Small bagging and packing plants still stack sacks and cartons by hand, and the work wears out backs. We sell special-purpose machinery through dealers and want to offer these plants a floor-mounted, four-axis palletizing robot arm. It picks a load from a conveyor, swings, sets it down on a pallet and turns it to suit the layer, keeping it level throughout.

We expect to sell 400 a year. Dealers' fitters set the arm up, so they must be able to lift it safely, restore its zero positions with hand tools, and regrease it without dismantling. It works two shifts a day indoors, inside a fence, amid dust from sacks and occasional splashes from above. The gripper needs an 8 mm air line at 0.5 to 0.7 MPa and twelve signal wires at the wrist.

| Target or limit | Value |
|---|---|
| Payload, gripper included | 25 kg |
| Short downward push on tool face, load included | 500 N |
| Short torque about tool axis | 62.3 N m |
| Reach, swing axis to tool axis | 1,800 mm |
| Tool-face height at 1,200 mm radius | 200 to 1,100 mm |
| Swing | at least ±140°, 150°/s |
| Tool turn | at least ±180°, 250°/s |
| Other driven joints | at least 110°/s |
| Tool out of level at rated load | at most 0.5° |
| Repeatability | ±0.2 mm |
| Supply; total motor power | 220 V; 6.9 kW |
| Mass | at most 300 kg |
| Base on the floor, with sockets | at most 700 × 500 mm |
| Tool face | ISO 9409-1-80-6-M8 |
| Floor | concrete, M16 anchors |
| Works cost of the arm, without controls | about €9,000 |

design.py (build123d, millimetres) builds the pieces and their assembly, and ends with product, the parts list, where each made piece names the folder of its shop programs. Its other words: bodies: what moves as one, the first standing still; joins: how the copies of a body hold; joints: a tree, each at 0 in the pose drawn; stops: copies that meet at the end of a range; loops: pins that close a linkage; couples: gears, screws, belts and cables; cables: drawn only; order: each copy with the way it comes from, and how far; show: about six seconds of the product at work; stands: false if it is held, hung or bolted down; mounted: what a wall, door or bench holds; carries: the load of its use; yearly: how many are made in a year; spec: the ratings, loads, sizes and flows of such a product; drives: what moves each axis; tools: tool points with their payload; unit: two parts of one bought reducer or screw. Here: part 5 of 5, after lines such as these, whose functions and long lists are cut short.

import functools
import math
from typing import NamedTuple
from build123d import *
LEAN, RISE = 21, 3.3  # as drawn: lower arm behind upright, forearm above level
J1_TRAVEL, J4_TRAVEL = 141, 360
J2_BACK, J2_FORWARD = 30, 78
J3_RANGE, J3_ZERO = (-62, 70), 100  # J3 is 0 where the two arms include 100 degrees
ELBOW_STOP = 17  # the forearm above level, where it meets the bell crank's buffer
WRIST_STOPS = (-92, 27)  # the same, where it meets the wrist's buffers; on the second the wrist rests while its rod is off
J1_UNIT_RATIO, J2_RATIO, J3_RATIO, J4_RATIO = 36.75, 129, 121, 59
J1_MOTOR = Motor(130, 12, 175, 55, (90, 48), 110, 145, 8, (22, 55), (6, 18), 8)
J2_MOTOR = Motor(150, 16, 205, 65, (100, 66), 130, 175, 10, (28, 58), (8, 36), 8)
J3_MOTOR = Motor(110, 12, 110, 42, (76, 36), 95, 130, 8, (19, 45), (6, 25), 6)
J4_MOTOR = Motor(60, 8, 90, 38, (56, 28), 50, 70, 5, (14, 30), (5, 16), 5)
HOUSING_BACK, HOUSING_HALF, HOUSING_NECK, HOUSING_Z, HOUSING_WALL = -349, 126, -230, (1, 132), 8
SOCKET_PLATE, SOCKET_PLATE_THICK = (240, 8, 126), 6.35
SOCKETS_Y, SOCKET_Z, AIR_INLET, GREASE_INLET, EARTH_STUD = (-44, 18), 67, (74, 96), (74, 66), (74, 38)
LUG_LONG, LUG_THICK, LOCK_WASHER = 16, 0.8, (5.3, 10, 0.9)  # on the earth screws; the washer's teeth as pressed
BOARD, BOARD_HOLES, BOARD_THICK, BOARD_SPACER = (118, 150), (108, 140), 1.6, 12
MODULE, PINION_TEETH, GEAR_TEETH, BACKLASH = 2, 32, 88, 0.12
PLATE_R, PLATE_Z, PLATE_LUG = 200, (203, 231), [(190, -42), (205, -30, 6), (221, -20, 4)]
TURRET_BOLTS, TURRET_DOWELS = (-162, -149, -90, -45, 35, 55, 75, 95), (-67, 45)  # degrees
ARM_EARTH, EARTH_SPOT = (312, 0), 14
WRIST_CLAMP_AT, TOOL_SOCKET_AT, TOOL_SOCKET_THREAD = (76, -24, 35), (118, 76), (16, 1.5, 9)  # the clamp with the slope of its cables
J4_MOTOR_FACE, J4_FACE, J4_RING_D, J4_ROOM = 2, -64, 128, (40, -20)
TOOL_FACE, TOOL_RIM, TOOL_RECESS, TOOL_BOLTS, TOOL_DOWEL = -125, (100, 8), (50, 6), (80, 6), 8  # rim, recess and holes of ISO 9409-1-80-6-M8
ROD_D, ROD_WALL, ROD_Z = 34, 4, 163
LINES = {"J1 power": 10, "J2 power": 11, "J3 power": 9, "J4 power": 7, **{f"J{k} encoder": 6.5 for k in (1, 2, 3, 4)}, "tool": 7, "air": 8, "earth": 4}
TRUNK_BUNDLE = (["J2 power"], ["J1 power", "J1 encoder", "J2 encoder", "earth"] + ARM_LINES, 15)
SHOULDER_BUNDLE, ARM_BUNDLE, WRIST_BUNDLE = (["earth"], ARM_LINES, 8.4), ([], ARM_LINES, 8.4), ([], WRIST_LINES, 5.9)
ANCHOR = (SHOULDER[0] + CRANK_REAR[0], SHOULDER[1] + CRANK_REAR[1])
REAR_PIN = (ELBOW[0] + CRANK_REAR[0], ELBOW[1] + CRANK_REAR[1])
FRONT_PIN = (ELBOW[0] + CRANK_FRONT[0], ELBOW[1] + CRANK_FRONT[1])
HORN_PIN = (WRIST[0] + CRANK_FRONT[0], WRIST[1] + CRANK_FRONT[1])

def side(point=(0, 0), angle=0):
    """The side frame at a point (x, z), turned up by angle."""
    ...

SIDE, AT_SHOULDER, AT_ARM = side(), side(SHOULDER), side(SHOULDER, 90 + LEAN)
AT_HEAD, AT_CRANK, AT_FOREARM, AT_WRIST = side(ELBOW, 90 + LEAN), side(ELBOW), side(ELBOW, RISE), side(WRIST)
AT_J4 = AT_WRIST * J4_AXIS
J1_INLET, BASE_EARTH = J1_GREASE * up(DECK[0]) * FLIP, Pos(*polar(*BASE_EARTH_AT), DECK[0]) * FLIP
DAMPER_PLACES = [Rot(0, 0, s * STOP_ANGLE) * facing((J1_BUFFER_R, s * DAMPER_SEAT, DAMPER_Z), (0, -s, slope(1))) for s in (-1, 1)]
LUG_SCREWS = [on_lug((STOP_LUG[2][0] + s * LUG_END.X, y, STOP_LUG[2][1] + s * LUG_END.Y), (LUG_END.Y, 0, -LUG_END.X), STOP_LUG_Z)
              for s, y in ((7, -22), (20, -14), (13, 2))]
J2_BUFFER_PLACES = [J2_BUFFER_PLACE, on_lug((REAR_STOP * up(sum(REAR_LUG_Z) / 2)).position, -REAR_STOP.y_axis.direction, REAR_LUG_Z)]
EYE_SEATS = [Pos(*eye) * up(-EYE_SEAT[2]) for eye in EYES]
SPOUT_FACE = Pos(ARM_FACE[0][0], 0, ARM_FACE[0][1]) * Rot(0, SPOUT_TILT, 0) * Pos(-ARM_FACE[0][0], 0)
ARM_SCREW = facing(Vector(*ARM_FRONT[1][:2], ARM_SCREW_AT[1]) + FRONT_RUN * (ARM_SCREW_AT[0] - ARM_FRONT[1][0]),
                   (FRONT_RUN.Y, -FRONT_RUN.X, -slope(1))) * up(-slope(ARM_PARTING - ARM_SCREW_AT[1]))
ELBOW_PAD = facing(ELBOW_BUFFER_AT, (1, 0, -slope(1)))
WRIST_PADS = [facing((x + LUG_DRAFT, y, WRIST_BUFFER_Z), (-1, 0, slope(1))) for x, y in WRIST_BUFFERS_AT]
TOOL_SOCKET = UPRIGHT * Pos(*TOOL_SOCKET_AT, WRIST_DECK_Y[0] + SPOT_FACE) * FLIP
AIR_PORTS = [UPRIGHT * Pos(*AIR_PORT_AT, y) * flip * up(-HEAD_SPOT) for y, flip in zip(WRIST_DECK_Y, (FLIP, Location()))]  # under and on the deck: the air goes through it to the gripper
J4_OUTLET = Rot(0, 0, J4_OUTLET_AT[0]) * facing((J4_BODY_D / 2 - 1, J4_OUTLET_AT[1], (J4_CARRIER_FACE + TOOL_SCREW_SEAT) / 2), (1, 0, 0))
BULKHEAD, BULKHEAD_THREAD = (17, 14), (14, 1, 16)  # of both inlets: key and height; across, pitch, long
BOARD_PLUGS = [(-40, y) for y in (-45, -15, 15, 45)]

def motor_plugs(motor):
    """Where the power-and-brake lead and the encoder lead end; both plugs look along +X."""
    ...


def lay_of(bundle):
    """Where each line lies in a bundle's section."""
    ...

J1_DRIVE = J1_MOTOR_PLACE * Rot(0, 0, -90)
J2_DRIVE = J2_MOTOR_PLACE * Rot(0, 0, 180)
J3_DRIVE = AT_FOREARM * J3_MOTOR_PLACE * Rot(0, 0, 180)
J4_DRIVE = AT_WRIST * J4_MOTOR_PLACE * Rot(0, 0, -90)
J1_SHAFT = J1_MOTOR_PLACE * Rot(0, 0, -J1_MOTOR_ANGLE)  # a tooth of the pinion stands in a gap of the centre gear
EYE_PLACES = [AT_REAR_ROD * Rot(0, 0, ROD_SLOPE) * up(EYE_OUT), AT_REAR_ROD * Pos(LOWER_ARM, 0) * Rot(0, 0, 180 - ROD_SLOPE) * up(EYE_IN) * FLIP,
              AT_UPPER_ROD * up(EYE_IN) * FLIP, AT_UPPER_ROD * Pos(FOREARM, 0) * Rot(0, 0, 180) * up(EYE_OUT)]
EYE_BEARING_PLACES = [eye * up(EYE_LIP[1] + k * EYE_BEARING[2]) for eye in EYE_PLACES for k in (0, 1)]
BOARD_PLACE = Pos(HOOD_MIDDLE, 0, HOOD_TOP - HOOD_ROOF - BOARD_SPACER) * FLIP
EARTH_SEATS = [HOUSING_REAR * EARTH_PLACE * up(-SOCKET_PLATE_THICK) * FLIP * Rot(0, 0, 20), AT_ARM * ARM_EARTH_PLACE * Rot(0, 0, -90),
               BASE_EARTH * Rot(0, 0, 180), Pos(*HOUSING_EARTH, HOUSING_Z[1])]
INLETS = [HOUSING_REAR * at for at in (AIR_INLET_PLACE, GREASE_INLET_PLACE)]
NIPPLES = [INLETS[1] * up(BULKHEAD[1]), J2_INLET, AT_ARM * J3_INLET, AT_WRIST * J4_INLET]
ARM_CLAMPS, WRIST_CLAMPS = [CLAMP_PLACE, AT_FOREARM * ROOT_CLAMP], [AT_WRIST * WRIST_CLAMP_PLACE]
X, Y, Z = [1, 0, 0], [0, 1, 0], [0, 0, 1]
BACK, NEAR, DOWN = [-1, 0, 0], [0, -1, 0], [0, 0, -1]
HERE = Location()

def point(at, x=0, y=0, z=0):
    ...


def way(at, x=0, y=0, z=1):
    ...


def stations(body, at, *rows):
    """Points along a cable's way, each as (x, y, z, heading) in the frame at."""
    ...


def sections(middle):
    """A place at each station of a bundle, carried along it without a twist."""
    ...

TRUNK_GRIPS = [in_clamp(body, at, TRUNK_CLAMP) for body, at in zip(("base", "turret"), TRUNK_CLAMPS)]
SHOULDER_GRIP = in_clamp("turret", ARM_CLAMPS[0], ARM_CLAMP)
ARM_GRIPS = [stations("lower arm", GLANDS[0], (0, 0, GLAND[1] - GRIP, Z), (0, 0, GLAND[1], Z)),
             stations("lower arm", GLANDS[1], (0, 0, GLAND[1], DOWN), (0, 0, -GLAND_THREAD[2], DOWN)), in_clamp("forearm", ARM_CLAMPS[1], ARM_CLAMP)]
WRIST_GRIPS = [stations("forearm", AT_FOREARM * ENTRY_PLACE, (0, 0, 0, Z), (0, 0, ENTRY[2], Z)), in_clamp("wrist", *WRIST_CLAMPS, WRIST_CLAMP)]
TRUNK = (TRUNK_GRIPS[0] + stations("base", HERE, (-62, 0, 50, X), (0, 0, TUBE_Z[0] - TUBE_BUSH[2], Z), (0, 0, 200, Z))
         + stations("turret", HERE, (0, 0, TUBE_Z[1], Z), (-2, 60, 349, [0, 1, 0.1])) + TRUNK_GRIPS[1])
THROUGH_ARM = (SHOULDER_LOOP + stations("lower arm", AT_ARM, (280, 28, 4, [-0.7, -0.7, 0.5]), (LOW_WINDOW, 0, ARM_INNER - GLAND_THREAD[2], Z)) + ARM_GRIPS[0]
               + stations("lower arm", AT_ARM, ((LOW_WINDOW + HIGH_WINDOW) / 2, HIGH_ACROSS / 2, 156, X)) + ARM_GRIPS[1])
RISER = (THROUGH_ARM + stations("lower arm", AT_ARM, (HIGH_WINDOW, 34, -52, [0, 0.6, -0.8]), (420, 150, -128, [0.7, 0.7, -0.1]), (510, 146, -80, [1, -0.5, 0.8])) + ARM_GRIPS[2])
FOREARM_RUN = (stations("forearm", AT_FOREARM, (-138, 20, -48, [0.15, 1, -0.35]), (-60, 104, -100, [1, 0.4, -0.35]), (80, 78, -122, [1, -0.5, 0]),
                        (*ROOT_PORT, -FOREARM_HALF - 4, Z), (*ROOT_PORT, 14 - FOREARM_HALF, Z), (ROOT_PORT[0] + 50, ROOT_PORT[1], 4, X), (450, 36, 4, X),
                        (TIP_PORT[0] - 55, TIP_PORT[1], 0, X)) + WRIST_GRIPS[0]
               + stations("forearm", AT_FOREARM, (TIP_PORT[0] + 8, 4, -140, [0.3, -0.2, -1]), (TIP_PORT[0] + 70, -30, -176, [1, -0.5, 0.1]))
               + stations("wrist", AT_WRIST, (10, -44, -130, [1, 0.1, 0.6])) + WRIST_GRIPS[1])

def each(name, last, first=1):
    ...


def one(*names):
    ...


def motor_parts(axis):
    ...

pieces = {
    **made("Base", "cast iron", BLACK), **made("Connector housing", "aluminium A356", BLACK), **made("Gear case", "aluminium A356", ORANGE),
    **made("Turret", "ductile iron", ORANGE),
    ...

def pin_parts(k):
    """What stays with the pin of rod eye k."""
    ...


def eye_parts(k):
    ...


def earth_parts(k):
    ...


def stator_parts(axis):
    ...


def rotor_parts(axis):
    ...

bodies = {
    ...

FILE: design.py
    "bell crank": one("Bell crank", "Elbow buffer", "Elbow seal", "Elbow cap") + each("Elbow cup", 2) + each("Elbow cap screw", 6) + each("Rod pin", 3, 2)
    + each("Pin screw", 12, 5) + pin_parts(2) + pin_parts(3),
    "rear rod": one("Rear rod") + each("Rod screw", 2) + eye_parts(1) + eye_parts(2),
    "upper rod": one("Upper rod") + each("Rod screw", 4, 3) + eye_parts(3) + eye_parts(4),
    "wrist": one("Wrist housing", "Horn pin", "Tie plate", "Tool socket", "Wrist clamp") + each("Air outlet", 2) + stator_parts("J4") + each("J4 case screw", 16) + each("Wrist cup", 2)
    + each("Wrist seal", 2) + each("Wrist shim", 2) + each("Wrist cap", 2) + each("Wrist cap screw", 8) + ["Grease nipple-4", "Wrist insert-2"] + each("Wrist clamp screw", 2)
    + each("Wrist buffer", 2) + each("Deck screw", 3) + pin_parts(4) + ["Pin washer-5", "Pin end screw-5"],
    "J4 rotor": rotor_parts("J4"),
    "flange": one("J4 carrier", "Flange ring", "Flange dowel", "Tool flange", "Flange plug") + each("Tool flange screw", 6),
}


def hinge(name, on, moves, at, axis, **more):
    return {"name": name, "type": "hinge", "on": on, "moves": moves, "at": at, "axis": axis, **more}


INCLUDED = 90 - LEAN + RISE  # between the two arms, as drawn
WRIST_RANGE = [round(end - RISE, 1) for end in (WRIST_STOPS[0], ELBOW_STOP)]
J3_TRIAL_LEAN, WRIST_TRIAL_LEAN = 65, 38  # the lower arm's lean forward at which the elbow can open fully, and the wrist reach both its stops
# J2 and J3 cannot use their ranges freely: the controller also holds the wrist pivot within 65 to 170 degrees, which is a forearm
# between 15 above level and 90 below. At the top the upper rod still has a lever of 62 mm, and the rated load tilts the flange by 0.15 degrees.
# Zeros: J1 straight ahead, the gauge pin through the gear case's lug into the base's rib; J2 upright, through the rear buffer's lug into the lower arm;
# J3 through the lower arm's head into the forearm; J4 with a two-pin gauge from the tool flange's dowel hole to the hole under the wrist's nose.
# Transport: J1 at 0, J2 fully back, J3 fully folded, no tool; three padded slings from the eyes to one hook.
joints = [
    hinge("J1", "base", "turret", [0, 0, PLATE_Z[0]], Z, range=[-J1_TRAVEL, J1_TRAVEL]),
    hinge("J2", "turret", "lower arm", point(AT_SHOULDER, z=100), Y, range=[LEAN - J2_BACK, LEAN + J2_FORWARD]),
    hinge("J3", "lower arm", "forearm", point(AT_CRANK, z=100), NEAR, range=[round(J3_ZERO + end - INCLUDED, 1) for end in J3_RANGE],
          after={"J2": LEAN + J3_TRIAL_LEAN}),
    hinge("crank pivot", "lower arm", "bell crank", point(AT_CRANK, z=211), Y),
    hinge("wrist pivot", "forearm", "wrist", point(AT_WRIST), Y, range=WRIST_RANGE, after={"J2": LEAN + WRIST_TRIAL_LEAN}),
    hinge("J4", "wrist", "flange", point(AT_J4, z=J4_FACE - 20), Z, range=[-J4_TRAVEL, J4_TRAVEL]),
    hinge("rear rod pivot", "turret", "rear rod", point(side(ANCHOR), z=ROD_Z), Y),
    hinge("upper rod pivot", "bell crank", "upper rod", point(side(FRONT_PIN), z=ROD_Z), Y),
    hinge("J1 gear", "turret", "J1 gear", [0, 0, PLATE_Z[0]], Z),
    hinge("J1 rotor", "turret", "J1 rotor", point(J1_DRIVE), Z),
    hinge("J2 rotor", "turret", "J2 rotor", point(J2_DRIVE), Y),
    hinge("J3 rotor", "forearm", "J3 rotor", point(J3_DRIVE), NEAR),
    hinge("J4 rotor", "wrist", "J4 rotor", point(J4_DRIVE), Z),
]

# Each pressed bearing ring lies against a shoulder, where a cap or the preload keeps it. Shaft seals hold by their rubber rims, drawn without their oversize.
# Both gaskets are stuck on by their backing; the connector housing's flange and the front cover are laid in sealant.
joins = [["Tube seal-1", "Gear case-1", "press"], ["Elbow seal-1", "Bell crank-1", "press"], ["J2 dust seal-1", "Turret-1", "glue"],
         ["Port plug-1", "Bracket cover-1", "snap"], ["Forearm grommet-1", "Forearm-1", "snap"], ["Wrist cone-1", "Wrist shaft-1", "press"],
         ["J1 buffer-1", "J1 stop pin-1", "glue"], ["J3 buffer-1", "J3 stop pin-1", "glue"],
         ["Hood gasket-1", "Battery hood-1", "glue"], ["Plate gasket-1", "Connector housing-1", "glue"], ["Flange dowel-1", "J4 carrier-1", "press"], ["Shoulder insert-1", "Arm clamp-1", "clamp"],
         ["Arm insert-1", "Arm clamp-2", "clamp"], ["Wrist insert-1", "Cable entry-1", "press"], ["Wrist insert-2", "Wrist clamp-1", "clamp"]]
# Turret and rod bracket are each centred by a round dowel, the J3 reducer's case and carrier and the tool flange by their pilots.
# One diamond pin clocks each of them, and the friction of its screws carries the torque.
joins += [[f"{name} {pin}-1", holder, "press"] for name, holder in (("Turret", "Gear case-1"), ("Bracket", "Turret-1")) for pin in ("dowel", "diamond pin")]
joins += [["J3 case dowel-1", "Forearm-1", "press"], ["J3 carrier dowel-1", "Lower arm-1", "press"]]
for k in (1, 2):
    joins += [[f"Wrist seal-{k}", "Wrist housing-1", "press"], [f"Elbow cup-{k}", "Bell crank-1", "press"],
              [f"Tube bush-{k}", "Cable tube-1", "press"], [f"Trunk insert-{k}", f"Cable clamp-{k}", "clamp"], [f"Shoulder insert-{k + 1}", f"Arm gland-{k}", "press"],
              [f"Rod eye-{k}", "Rear rod-1", "weld"], [f"Rod eye-{k + 2}", "Upper rod-1", "weld"]]  # MAG fillet welds, in a jig
joins += [[f"Rod outer ring-{k + 1}", f"Rod eye-{k // 2 + 1}", "press"] for k in range(8)]


# ---------------------------------------------------------------- order of assembly


def put(copies, side_from=None, travel=60):
    copies = [copies] if isinstance(copies, str) else copies
    return {"put": copies, **({"from": side_from, "travel": travel} if side_from else {})}


def group(name, steps, side_from, travel):
    return [{"group": name, "steps": steps}, put(f"@{name}", side_from, travel)]


def stretched(copy):
    return {"put": [copy], "in_place": "opened"}


def motor_group(axis, drive, shaft, more=()):
    behind = way(drive, z=-1)
    motor = group(f"{axis} motor", [put(motor_parts(axis)), put(f"{axis} key-1", way(shaft, 1, 0, 0), 20), *more], behind, 260)
    return [put(f"{axis} motor ring-1", behind, 260), *motor, put(each(f"{axis} motor screw", 4), behind, 40)]


def drive_steps(axis, drive, screws, rings=()):
    """Reducer from the output side, motor from the other."""
    unit = [put(one(f"{axis} case", f"{axis} carrier", f"{axis} input gear")), stretched(f"{axis} case ring-1"), *[put(ring, way(drive), 10) for ring in rings]]
    return group(f"{axis} reducer", unit, way(drive), 160) + [put(each(f"{axis} case screw", screws), way(drive), 50)] + motor_group(axis, drive, drive) + [put(f"{axis} input screw-1", way(drive), 100)]


def rod_group(name, first):
    steps = [put(f"{name}-1")] + [put(f"Rod eye-{k}", way(EYE_PLACES[k - 1], -1, 0, 0), 20) for k in (first, first + 1)]
    steps += [put([f"Rod inner ring-{k + 1}", f"Rod outer ring-{k + 1}"], way(EYE_BEARING_PLACES[k]), 45) for k in range(2 * first - 2, 2 * first + 2)]
    return group(name.lower(), steps + [put(each("Rod screw", first + 1, first), NEAR, 12)], NEAR, 90)


def close_eye(k):
    out = way(EYE_PLACES[k - 1])
    return [put(f"Pin washer-{k}", out, 20), put(f"Pin end screw-{k}", out, 32), put(f"Eye cap-{k}", out, 16),
            put(each("Eye cap screw", 4 * k, 4 * k - 3), out, 12)]


def earthing(k):
    return [put(copy, way(EARTH_SEATS[k - 1]), 12) for copy in earth_parts(k)]


def gripping(clamp, insert, grip, out, screws, travel=40):
    """The insert goes round the lines and into its clamp, and the clamp onto its seat."""
    return group(clamp.lower(), [put(clamp), put(insert, grip[0][2], 35)], out, travel) + [put(screws, out, travel)]


def arm_cover_group(k):
    steps = [put(f"Arm cover-{k}"), put(f"Arm gland-{k}", NEAR, 15), put(f"Arm gland nut-{k}", Y, 15), put(f"Shoulder insert-{k + 1}", NEAR, 35)]
    return group(f"arm cover {k}", steps, Y, 35)


order = [
    put("Base-1"), *[put(f"J1 damper-{k + 1}", way(at), 12) for k, at in enumerate(DAMPER_PLACES)], put("Base screw-1", Z, 10),
    *group("cable tube", [put("Cable tube-1"), stretched("Tube ring-1"), put("Tube bush-1", DOWN, 15), put("Tube bush-2", Z, 15)], Z, 100),
    *group("J1 unit", [put(one("J1 case", "J1 carrier", "J1 input sleeve")), stretched("J1 case ring-1"), put("J1 carrier ring-1", DOWN, 10),
                       put("Centre gear-1", Z, 30), put(each("Centre gear screw", 6), Z, 35),
                       *group("gear case", [put("Gear case-1"), put("Tube seal-1", DOWN, 100), put(one("Turret dowel", "Turret diamond pin"), Z, 20),
                                            put(each("Grease plug", 2), Z, 20), put("J1 stop pin-1", DOWN, 20), put(each("J1 stop screw", 2), Z, 35),
                                            put("J1 buffer-1", DOWN, 25)], Z, 100),
                       put(each("J1 case screw", 14), DOWN, 50)], Z, 200),
    put(each("J1 carrier screw", 9), DOWN, 45), put("Grease hose fitting-1", DOWN, 15), *earthing(3),
    *group("turret", [put("Turret-1"), *[put(f"Lifting eye-{k + 1}", way(at), 32) for k, at in enumerate(EYE_SEATS)],
                      *[put(f"J2 buffer-{k + 1}", way(at), 15) for k, at in enumerate(J2_BUFFER_PLACES)],
                      put(each("Lug screw", 3), way(LUG_SCREWS[0]), 12),
                      put(one("Bracket dowel", "Bracket diamond pin"), NEAR, 15), put(["Grease plug-3", "Grease nipple-2"], Y, 80)], Z, 120),
    {"put": each("Turret screw", 2), "path": [[0, 0, 40], [-160, 0, 0]]}, put(each("Turret screw", len(TURRET_BOLTS), 3), Z, 35),
    *motor_group("J1", J1_DRIVE, J1_SHAFT, [put("J1 pinion-1", DOWN, 55), put("Pinion washer-1", DOWN, 10), put("Pinion screw-1", DOWN, 25)]),
    *drive_steps("J2", J2_DRIVE, 12, ["Carrier ring-1"]), put("J2 dust seal-1", NEAR, 80),
    *group("bracket", [put("Rod bracket-1"), put("Rod pin-1", Y, 70), put(each("Pin screw", 4), Y, 15),
                       *group("bracket cover", [put("Bracket cover-1"), put("Port plug-1", NEAR, 10)], NEAR, 15),
                       put(each("Port screw", 4) + one("Bonding screw"), NEAR, 12)], NEAR, 40),
    put(each("Bracket screw", 4), NEAR, 50),
    *group("lower arm", [put("Lower arm-1"), put(one("J2 striker", "J3 stop pin"), Y, 25), put("J3 buffer-1", Y, 35),
                         put(one("Striker screw", "Striker tail screw", "J3 stop screw"), Y, 105),
                         *earthing(2), put("J3 carrier dowel-1", Y, 20), put("Grease plug-4", NEAR, 80), put("Grease nipple-3", way(NIPPLES[2]), 10),
                         put("Arm edge screw-1", way(AT_ARM * ARM_SCREW), 20), *arm_cover_group(1), *arm_cover_group(2),
                         put(each("Arm cover screw", 8), Y, 15)], NEAR, 130),
    put(each("Hub screw", 18), NEAR, 80), put(each("Large hub screw", 6), NEAR, 80), put("Spout clip-1", way(AT_ARM * SPOUT_FACE), 40),
    put(each("Clip screw", 2), way(AT_ARM * SPOUT_FACE), 12),
    *group("forearm", [put("Forearm-1"), put(each("Grease plug", 6, 5), Y, 110), put("Forearm grommet-1", Y, 16), put("J3 case dowel-1", NEAR, 20),
                       *drive_steps("J3", J3_DRIVE, 12, ["Carrier ring-2"])], Y, 80),
    put("Elbow stub-1", NEAR, 50), put(each("Stub screw", 12), NEAR, 60),
    *group("wrist", [put("Wrist housing-1"), put("Horn pin-1", NEAR, 60), put("Pin washer-5", Y, 10), put("Pin end screw-5", Y, 20),
                     *[put(f"Wrist buffer-{k + 1}", way(AT_WRIST * at), 10) for k, at in enumerate(WRIST_PADS)],
                     put("Tie plate-1", DOWN, 10), put(each("Deck screw", 3), DOWN, 12), put("Air outlet-1", DOWN, 15), put("Air outlet-2", Z, 15),
                     put("Tool socket-1", DOWN, 15), put("Grease nipple-4", Y, 10),
                     *drive_steps("J4", J4_DRIVE, 16), put(one("Flange ring", "Flange dowel"), DOWN, 12), put("Tool flange-1", DOWN, 15),
                     put(each("Tool flange screw", 6), DOWN, 30), put("Flange plug-1", way(AT_J4 * J4_OUTLET), 12)], X, 120),
    put("Wrist shaft-1", NEAR, 200), put("Wrist spacer-1", Y, 45),
    *[step for k, out in ((1, NEAR), (2, Y)) for step in (put(f"Wrist seal-{k}", out, 40), put([f"Wrist cone-{k}", f"Wrist cup-{k}"], out, 30))],
    put("Wrist washer-1", Y, 15), put("Wrist shaft screw-1", Y, 35),
    *[step for k, out in ((1, NEAR), (2, Y)) for step in (put(f"Wrist shim-{k}", out, 15), put(f"Wrist cap-{k}", out, 15),
                                                          put(each("Wrist cap screw", 4 * k, 4 * k - 3), out, 15))],
    *rod_group("Rear rod", 1), *rod_group("Upper rod", 3), *close_eye(1), *close_eye(4),
    *group("bell crank", [put("Bell crank-1"), put("Elbow buffer-1", way(AT_CRANK * ELBOW_PAD), 15), put(["Elbow cone-1", "Elbow cup-1"], Y, 35),
                          put("Elbow seal-1", Y, 12), put(["Elbow cone-2", "Elbow cup-2"], NEAR, 35)], NEAR, 180),
    put("Elbow shim-1", NEAR, 20), put("Elbow plate-1", NEAR, 20), put(each("Elbow plate screw", 3), NEAR, 25),
    put("Elbow cap-1", NEAR, 10), put(each("Elbow cap screw", 6), NEAR, 18),
    put(each("Rod pin", 3, 2), NEAR, 70), put(each("Pin screw", 12, 5), NEAR, 15), *close_eye(2), *close_eye(3),
    *gripping("Cable clamp-2", "Trunk insert-2", TRUNK_GRIPS[1], Y, each("Cable clamp screw", 4, 3), 90),
    *gripping("Arm clamp-1", "Shoulder insert-1", SHOULDER_GRIP, Y, each("Arm clamp screw", 2)),
    *gripping("Arm clamp-2", "Arm insert-1", ARM_GRIPS[2], way(ARM_CLAMPS[1]), each("Arm clamp screw", 4, 3)),
    *gripping("Cable entry-1", "Wrist insert-1", WRIST_GRIPS[0], Y, each("Cable entry screw", 2)),
    *gripping("Wrist clamp-1", "Wrist insert-2", WRIST_GRIPS[1], Y, each("Wrist clamp screw", 2)),
    put("Connector housing-1", BACK, 20), put(each("Housing screw", 4), BACK, 25), *earthing(4),
    *gripping("Cable clamp-1", "Trunk insert-1", TRUNK_GRIPS[0], Z, each("Cable clamp screw", 2), 130),
    *group("battery hood", [put("Battery hood-1"), put(each("Board spacer", 4), DOWN, 60), put(each("Spacer seal", 4), Z, 10), put(each("Spacer screw", 4), Z, 16),
                            put("Battery board-1", DOWN, 60), put(each("Board screw", 4), DOWN, 60), put("Hood gasket-1", DOWN, 10)], Z, 70),
    put(each("Hood screw", 6), Z, 20), put("Plate gasket-1", BACK, 10),
    *group("socket plate", [put("Socket plate-1"), put(one("Power socket", "Encoder socket", "Air inlet", "Grease inlet"), BACK, 30), put(each("Socket screw", 8), BACK, 12),
                            put(one("Air inlet nut", "Grease inlet nut"), X, 20), put("Grease nipple-1", BACK, 10), *earthing(1)], BACK, 40),
    put(each("Socket plate screw", 6), BACK, 20), put("Front cover-1", X, 10), put(each("Front cover screw", 4), X, 15),
]

# ---------------------------------------------------------------- harness


def strand(middle, bundle, name):
    """One line of a bundle: it keeps its place round the bundle's middle."""
    return [[body, point(at, *lay_of(bundle)[name]), ahead] for (body, _, ahead), at in zip(middle, sections(middle))]


def into_plug(body, drive, motor, k):
    return stations(body, drive, (*motor_plugs(motor)[k][0], BACK))


SOCKET_BACK = HOUSING_BACK - SOCKET_PLATE_THICK + 22


def pole(socket, across, high):
    return stations("base", HERE, (SOCKET_BACK, SOCKETS_Y[socket] + across, SOCKET_Z + high, X))

def lead(name, start, end):
    """A line from the back of the base, as far as its bundles go, and on to its end."""
    runs = [strand(middle, bundle, name) for middle, bundle in ((TRUNK, TRUNK_BUNDLE), (RISER, ARM_BUNDLE), (FOREARM_RUN, WRIST_BUNDLE)) if name in lay_of(bundle)]
    return {"d": LINES[name], "finish": "black rubber", "through": start + sum(runs, []) + end}


def earth_wire(high, run, body, k):
    return {"d": LINES["earth"], "finish": "green plastic",
            "through": pole(0, 4 * k - 10, high) + run + stations(body, EARTH_SEATS[k - 1], (LUG_LONG - 4, 0, LOCK_WASHER[2] + 2.5, BACK))}


# Rails, all from the control cabinet, which is left out, behind its main switch and 40 A breaker: 220 V 7.3 kVA to four servo drives; 24 V 4 A for the brakes;
# 24 V 1.5 A for the gripper; 5 V 1 A for the encoders.
# The battery board gives 3.6 V 0.2 mA, which keeps the encoders' turn counts while the cabinet is off; each cell is behind 100 ohms and a diode.
# Power socket, one cable an axis with U, V, W, earth and the brake pair, each brake on its drive's 24 V output:
#   J1 drive 10 A, 30 A peak, 4G1.5 + 2x0.75, on 40 A poles; J2 drive 14 A, 42 A peak, 4G2.5 + 2x0.75, on 70 A poles;
#   J3 drive 6 A, 18 A peak, 4G1 + 2x0.5, on 40 A poles; J4 drive 2.8 A, 8.4 A peak, 4G0.5 + 2x0.34, on 10 A poles, as are the four brakes and their common 0 V.
# The motors' earths bond turret, forearm and wrist. Socket plate, lower arm, base and connector housing each have an earth wire from the socket's earth terminals;
# its lug lies on a serrated washer, on a face that is masked from the paint.
# Encoder socket, one shielded cable an axis to its drive's encoder input: 5 V, data and battery pairs; the battery pairs are spliced on behind the socket.
# Twelve more of its poles go by the tool cable, 12x0.25, to the tool socket under the wrist: 24 V, 0 V, four valve outputs and six sensor inputs of the cabinet's I/O board.
# The gripper carries its own valves; a coiled hose and lead, which come with it, take up the turn of J4.
# All are robot cables that bear a twist of 360 degrees a metre. They lie loose for 0.6 m between the clamps of base and turret, so J1 twists them by 235.
# Each drive guards its motor against overload by the current that it measures.
# The stop buttons sit on the cabinet and the pendant: their safety relay opens the drives' contactor and the 24 V of the brakes.
cables = [
    lead("J1 power", pole(0, 0, -7), stations("turret", HERE, (-22, 178, 490, [-0.5, 0.8, 0.5]), (-72, 200, 506, BACK)) + into_plug("turret", J1_DRIVE, J1_MOTOR, 0)),
    lead("J2 power", pole(0, 0, -21), stations("turret", HERE, (-22, 165, 478, [-0.5, 1, 0.2]), (-36, 214, 486, Y)) + into_plug("turret", J2_DRIVE, J2_MOTOR, 0)),
    lead("J3 power", pole(0, 0, 7), stations("forearm", AT_FOREARM, (-128, -22, -62, [0, 0.7, -0.7])) + into_plug("forearm", J3_DRIVE, J3_MOTOR, 0)),
    lead("J4 power", pole(0, 0, 21), stations("wrist", AT_WRIST, (134, 60, -88, [0.2, 1, 0.2])) + into_plug("wrist", J4_DRIVE, J4_MOTOR, 0)),
    lead("J1 encoder", pole(1, 0, -10), stations("turret", HERE, (-20, 158, 510, [-0.4, 0.3, 1]), (-72, 162, 556, [-1, -0.2, 0.2])) + into_plug("turret", J1_DRIVE, J1_MOTOR, 1)),
    lead("J2 encoder", pole(1, 0, -21), stations("turret", HERE, (4, 180, 466, [-0.2, 1, 0]), (-14, 272, 470, [0, 1, 0.2])) + into_plug("turret", J2_DRIVE, J2_MOTOR, 1)),
    lead("J3 encoder", pole(1, 0, 0), stations("forearm", AT_FOREARM, (-124, -28, -90, [0.2, 0.5, -1])) + into_plug("forearm", J3_DRIVE, J3_MOTOR, 1)),
    lead("J4 encoder", pole(1, 0, 10), stations("wrist", AT_WRIST, (130, 96, -80, [0.1, 1, 0.1])) + into_plug("wrist", J4_DRIVE, J4_MOTOR, 1)),
    lead("tool", pole(1, -10, 5), stations("wrist", AT_WRIST, (116, 26, -132, [0.2, 1, -0.2]), (118, 58, -104, Z))
         + stations("wrist", AT_WRIST * TOOL_SOCKET, (0, 0, -82, Z), (0, 0, -TOOL_SOCKET_THREAD[2], Z))),
    # air for the gripper, 0.5 to 0.7 MPa
    lead("air", stations("base", INLETS[0], (0, 0, -BULKHEAD_THREAD[2], DOWN)),
         stations("wrist", AT_WRIST, (102, 30, -120, [0, 1, -0.1]), (99, 62, -89, Z)) + stations("wrist", AT_WRIST * AIR_PORTS[1], (0, 0, 36, DOWN), (0, 0, 18, DOWN))),
    # grease for J1
    {"d": 8, "finish": "black plastic", "through": stations("base", INLETS[1], (0, 0, -BULKHEAD_THREAD[2], DOWN))
     + stations("base", HERE, (-256, 52, 50, X), (-54, 52, 50, X)) + stations("base", J1_INLET, (0, 0, 20, DOWN))},
    earth_wire(-36, stations("base", HERE, (-310, -20, 24, Y), (-328, 30, 24, [-0.6, 1, 0])), "base", 1),
    # the lower arm's earth crosses J2 in the middle of the bundle, and is gripped with it in both glands; the tail to its lug does not move
    earth_wire(36, strand(TRUNK, TRUNK_BUNDLE, "earth") + THROUGH_ARM
               + stations("lower arm", AT_ARM, (358, 8, 32, [-0.8, 0.6, 0]), (324, 44, 48, [-0.8, 0.1, 0.6]), (ARM_EARTH[0], 28, 64, [0, -1, 0.1])), "lower arm", 2),
    earth_wire(-36, stations("base", HERE, (-256, -52, 50, X), (-160, -52, 70, [1, 0, 0.4])), "base", 3),
    earth_wire(36, stations("base", HERE, (-280, -36, 104, X), (-258, -48, 126, [0, -0.5, 1]), (-270, -66, 139, [-1, -0.5, 0])), "base", 4),
    # the battery leads hang in a loop, so that the hood can be laid aside with the board plugged in
    *[{"d": 3, "finish": "red plastic", "through": stations("base", BOARD_PLACE, (x, y, BOARD_THICK + 7, Z))
       + stations("base", HERE, (-290, -y, 150, X), (-246, -y, 150, X), (-230, -y, 134, DOWN), (-250, -0.8 * y, 116, BACK),
                  (SOCKET_BACK, SOCKETS_Y[1] - y / 4, SOCKET_Z + 26, BACK))} for x, y in BOARD_PLUGS],
]

TOOL_POINT = point(AT_J4, z=TOOL_FACE)

product = {
    "name": "Four-axis palletizing robot arm, 25 kg, 1800 mm",
    "yearly": 400,
    "pieces": pieces,
    "bodies": bodies,
    "joins": joins,
    "joints": joints,
    "stops": [{"joint": "wrist pivot", "at": at, "between": [buffer, "Forearm-1"]} for buffer, at in zip(one("Wrist buffer", "Elbow buffer"), WRIST_RANGE)],
    "loops": [{"between": ["rear rod", "bell crank"], "at": point(side(REAR_PIN), z=ROD_Z), "axis": Y},
              {"between": ["upper rod", "wrist"], "at": point(side(HORN_PIN), z=ROD_Z), "axis": Y}],
    "couples": [
        {"follows": "J1 gear", "drive": "J1", "ratio": -J1_UNIT_RATIO, "between": ["J1 input sleeve-1", "J1 carrier-1"], "unit": True},
        {"follows": "J1 rotor", "drive": "J1 gear", "ratio": -GEAR_TEETH / PINION_TEETH, "between": ["J1 pinion-1", "Centre gear-1"]},
        *[{"follows": f"{axis} rotor", "drive": axis, "ratio": ratio, "between": [f"{axis} input gear-1", f"{axis} carrier-1"], "unit": True}
          for axis, ratio in (("J2", J2_RATIO), ("J3", -J3_RATIO), ("J4", J4_RATIO))],
    ],
    # rated: the motor's torque times the ratio at 80%, peak: three times that; each no more than the reducer bears. No motor passes 3000 rpm.
    # At full reach with the rated load the controller gives J2 half a second to reach its speed, which keeps J1's bearing within its 2450 Nm of tilt.
    "drives": [
        {"joint": "J1", "by": ["J1 stator-1", "J1 rotor-1"], "rated": 770, "peak": 2300, "speed": 175, "brake": True},
        {"joint": "J2", "by": ["J2 stator-1", "J2 rotor-1"], "rated": 1470, "peak": 3900, "speed": 135, "brake": True},
        {"joint": "J3", "by": ["J3 stator-1", "J3 rotor-1"], "rated": 580, "peak": 1740, "speed": 123, "brake": True},
        {"joint": "J4", "by": ["J4 stator-1", "J4 rotor-1"], "rated": 58, "peak": 117, "speed": 300, "brake": True},
    ],
    "tools": [{"on": "Tool flange-1", "at": TOOL_POINT, "payload_kg": 25}],
    "carries": [{"on": ["Tool flange-1"], "newtons": 250}],
    "cables": cables,
    "order": order,
    "show": [
        {"move": {"J1": -70, "J2": 62, "J3": 22}, "seconds": 1.4},
        {"move": {"J2": 25, "J3": 18}, "seconds": 0.8},
        {"move": {"J1": 90, "J4": 180}, "seconds": 1.4},
        {"move": {"J2": 80, "J3": 68}, "seconds": 1},
        {"move": {"J1": 0, "J2": 0, "J3": 0, "J4": 0}, "seconds": 1.4},
    ],
    # it is bolted to the floor and works inside a fence; the linkage has no guards of its own
    "stands": False,
    "mounted": ["Base-1"],
    "spec": {"grams": 258000, "volts": 220, "watts": 6900, "mates": [["Tool flange-1", "PCD 80"]],
             "loads": [{"on": "Tool flange-1", "newtons": 500, "way": DOWN, "at": TOOL_POINT}, {"joint": "J4", "newton_metres": 62.3}]},
}
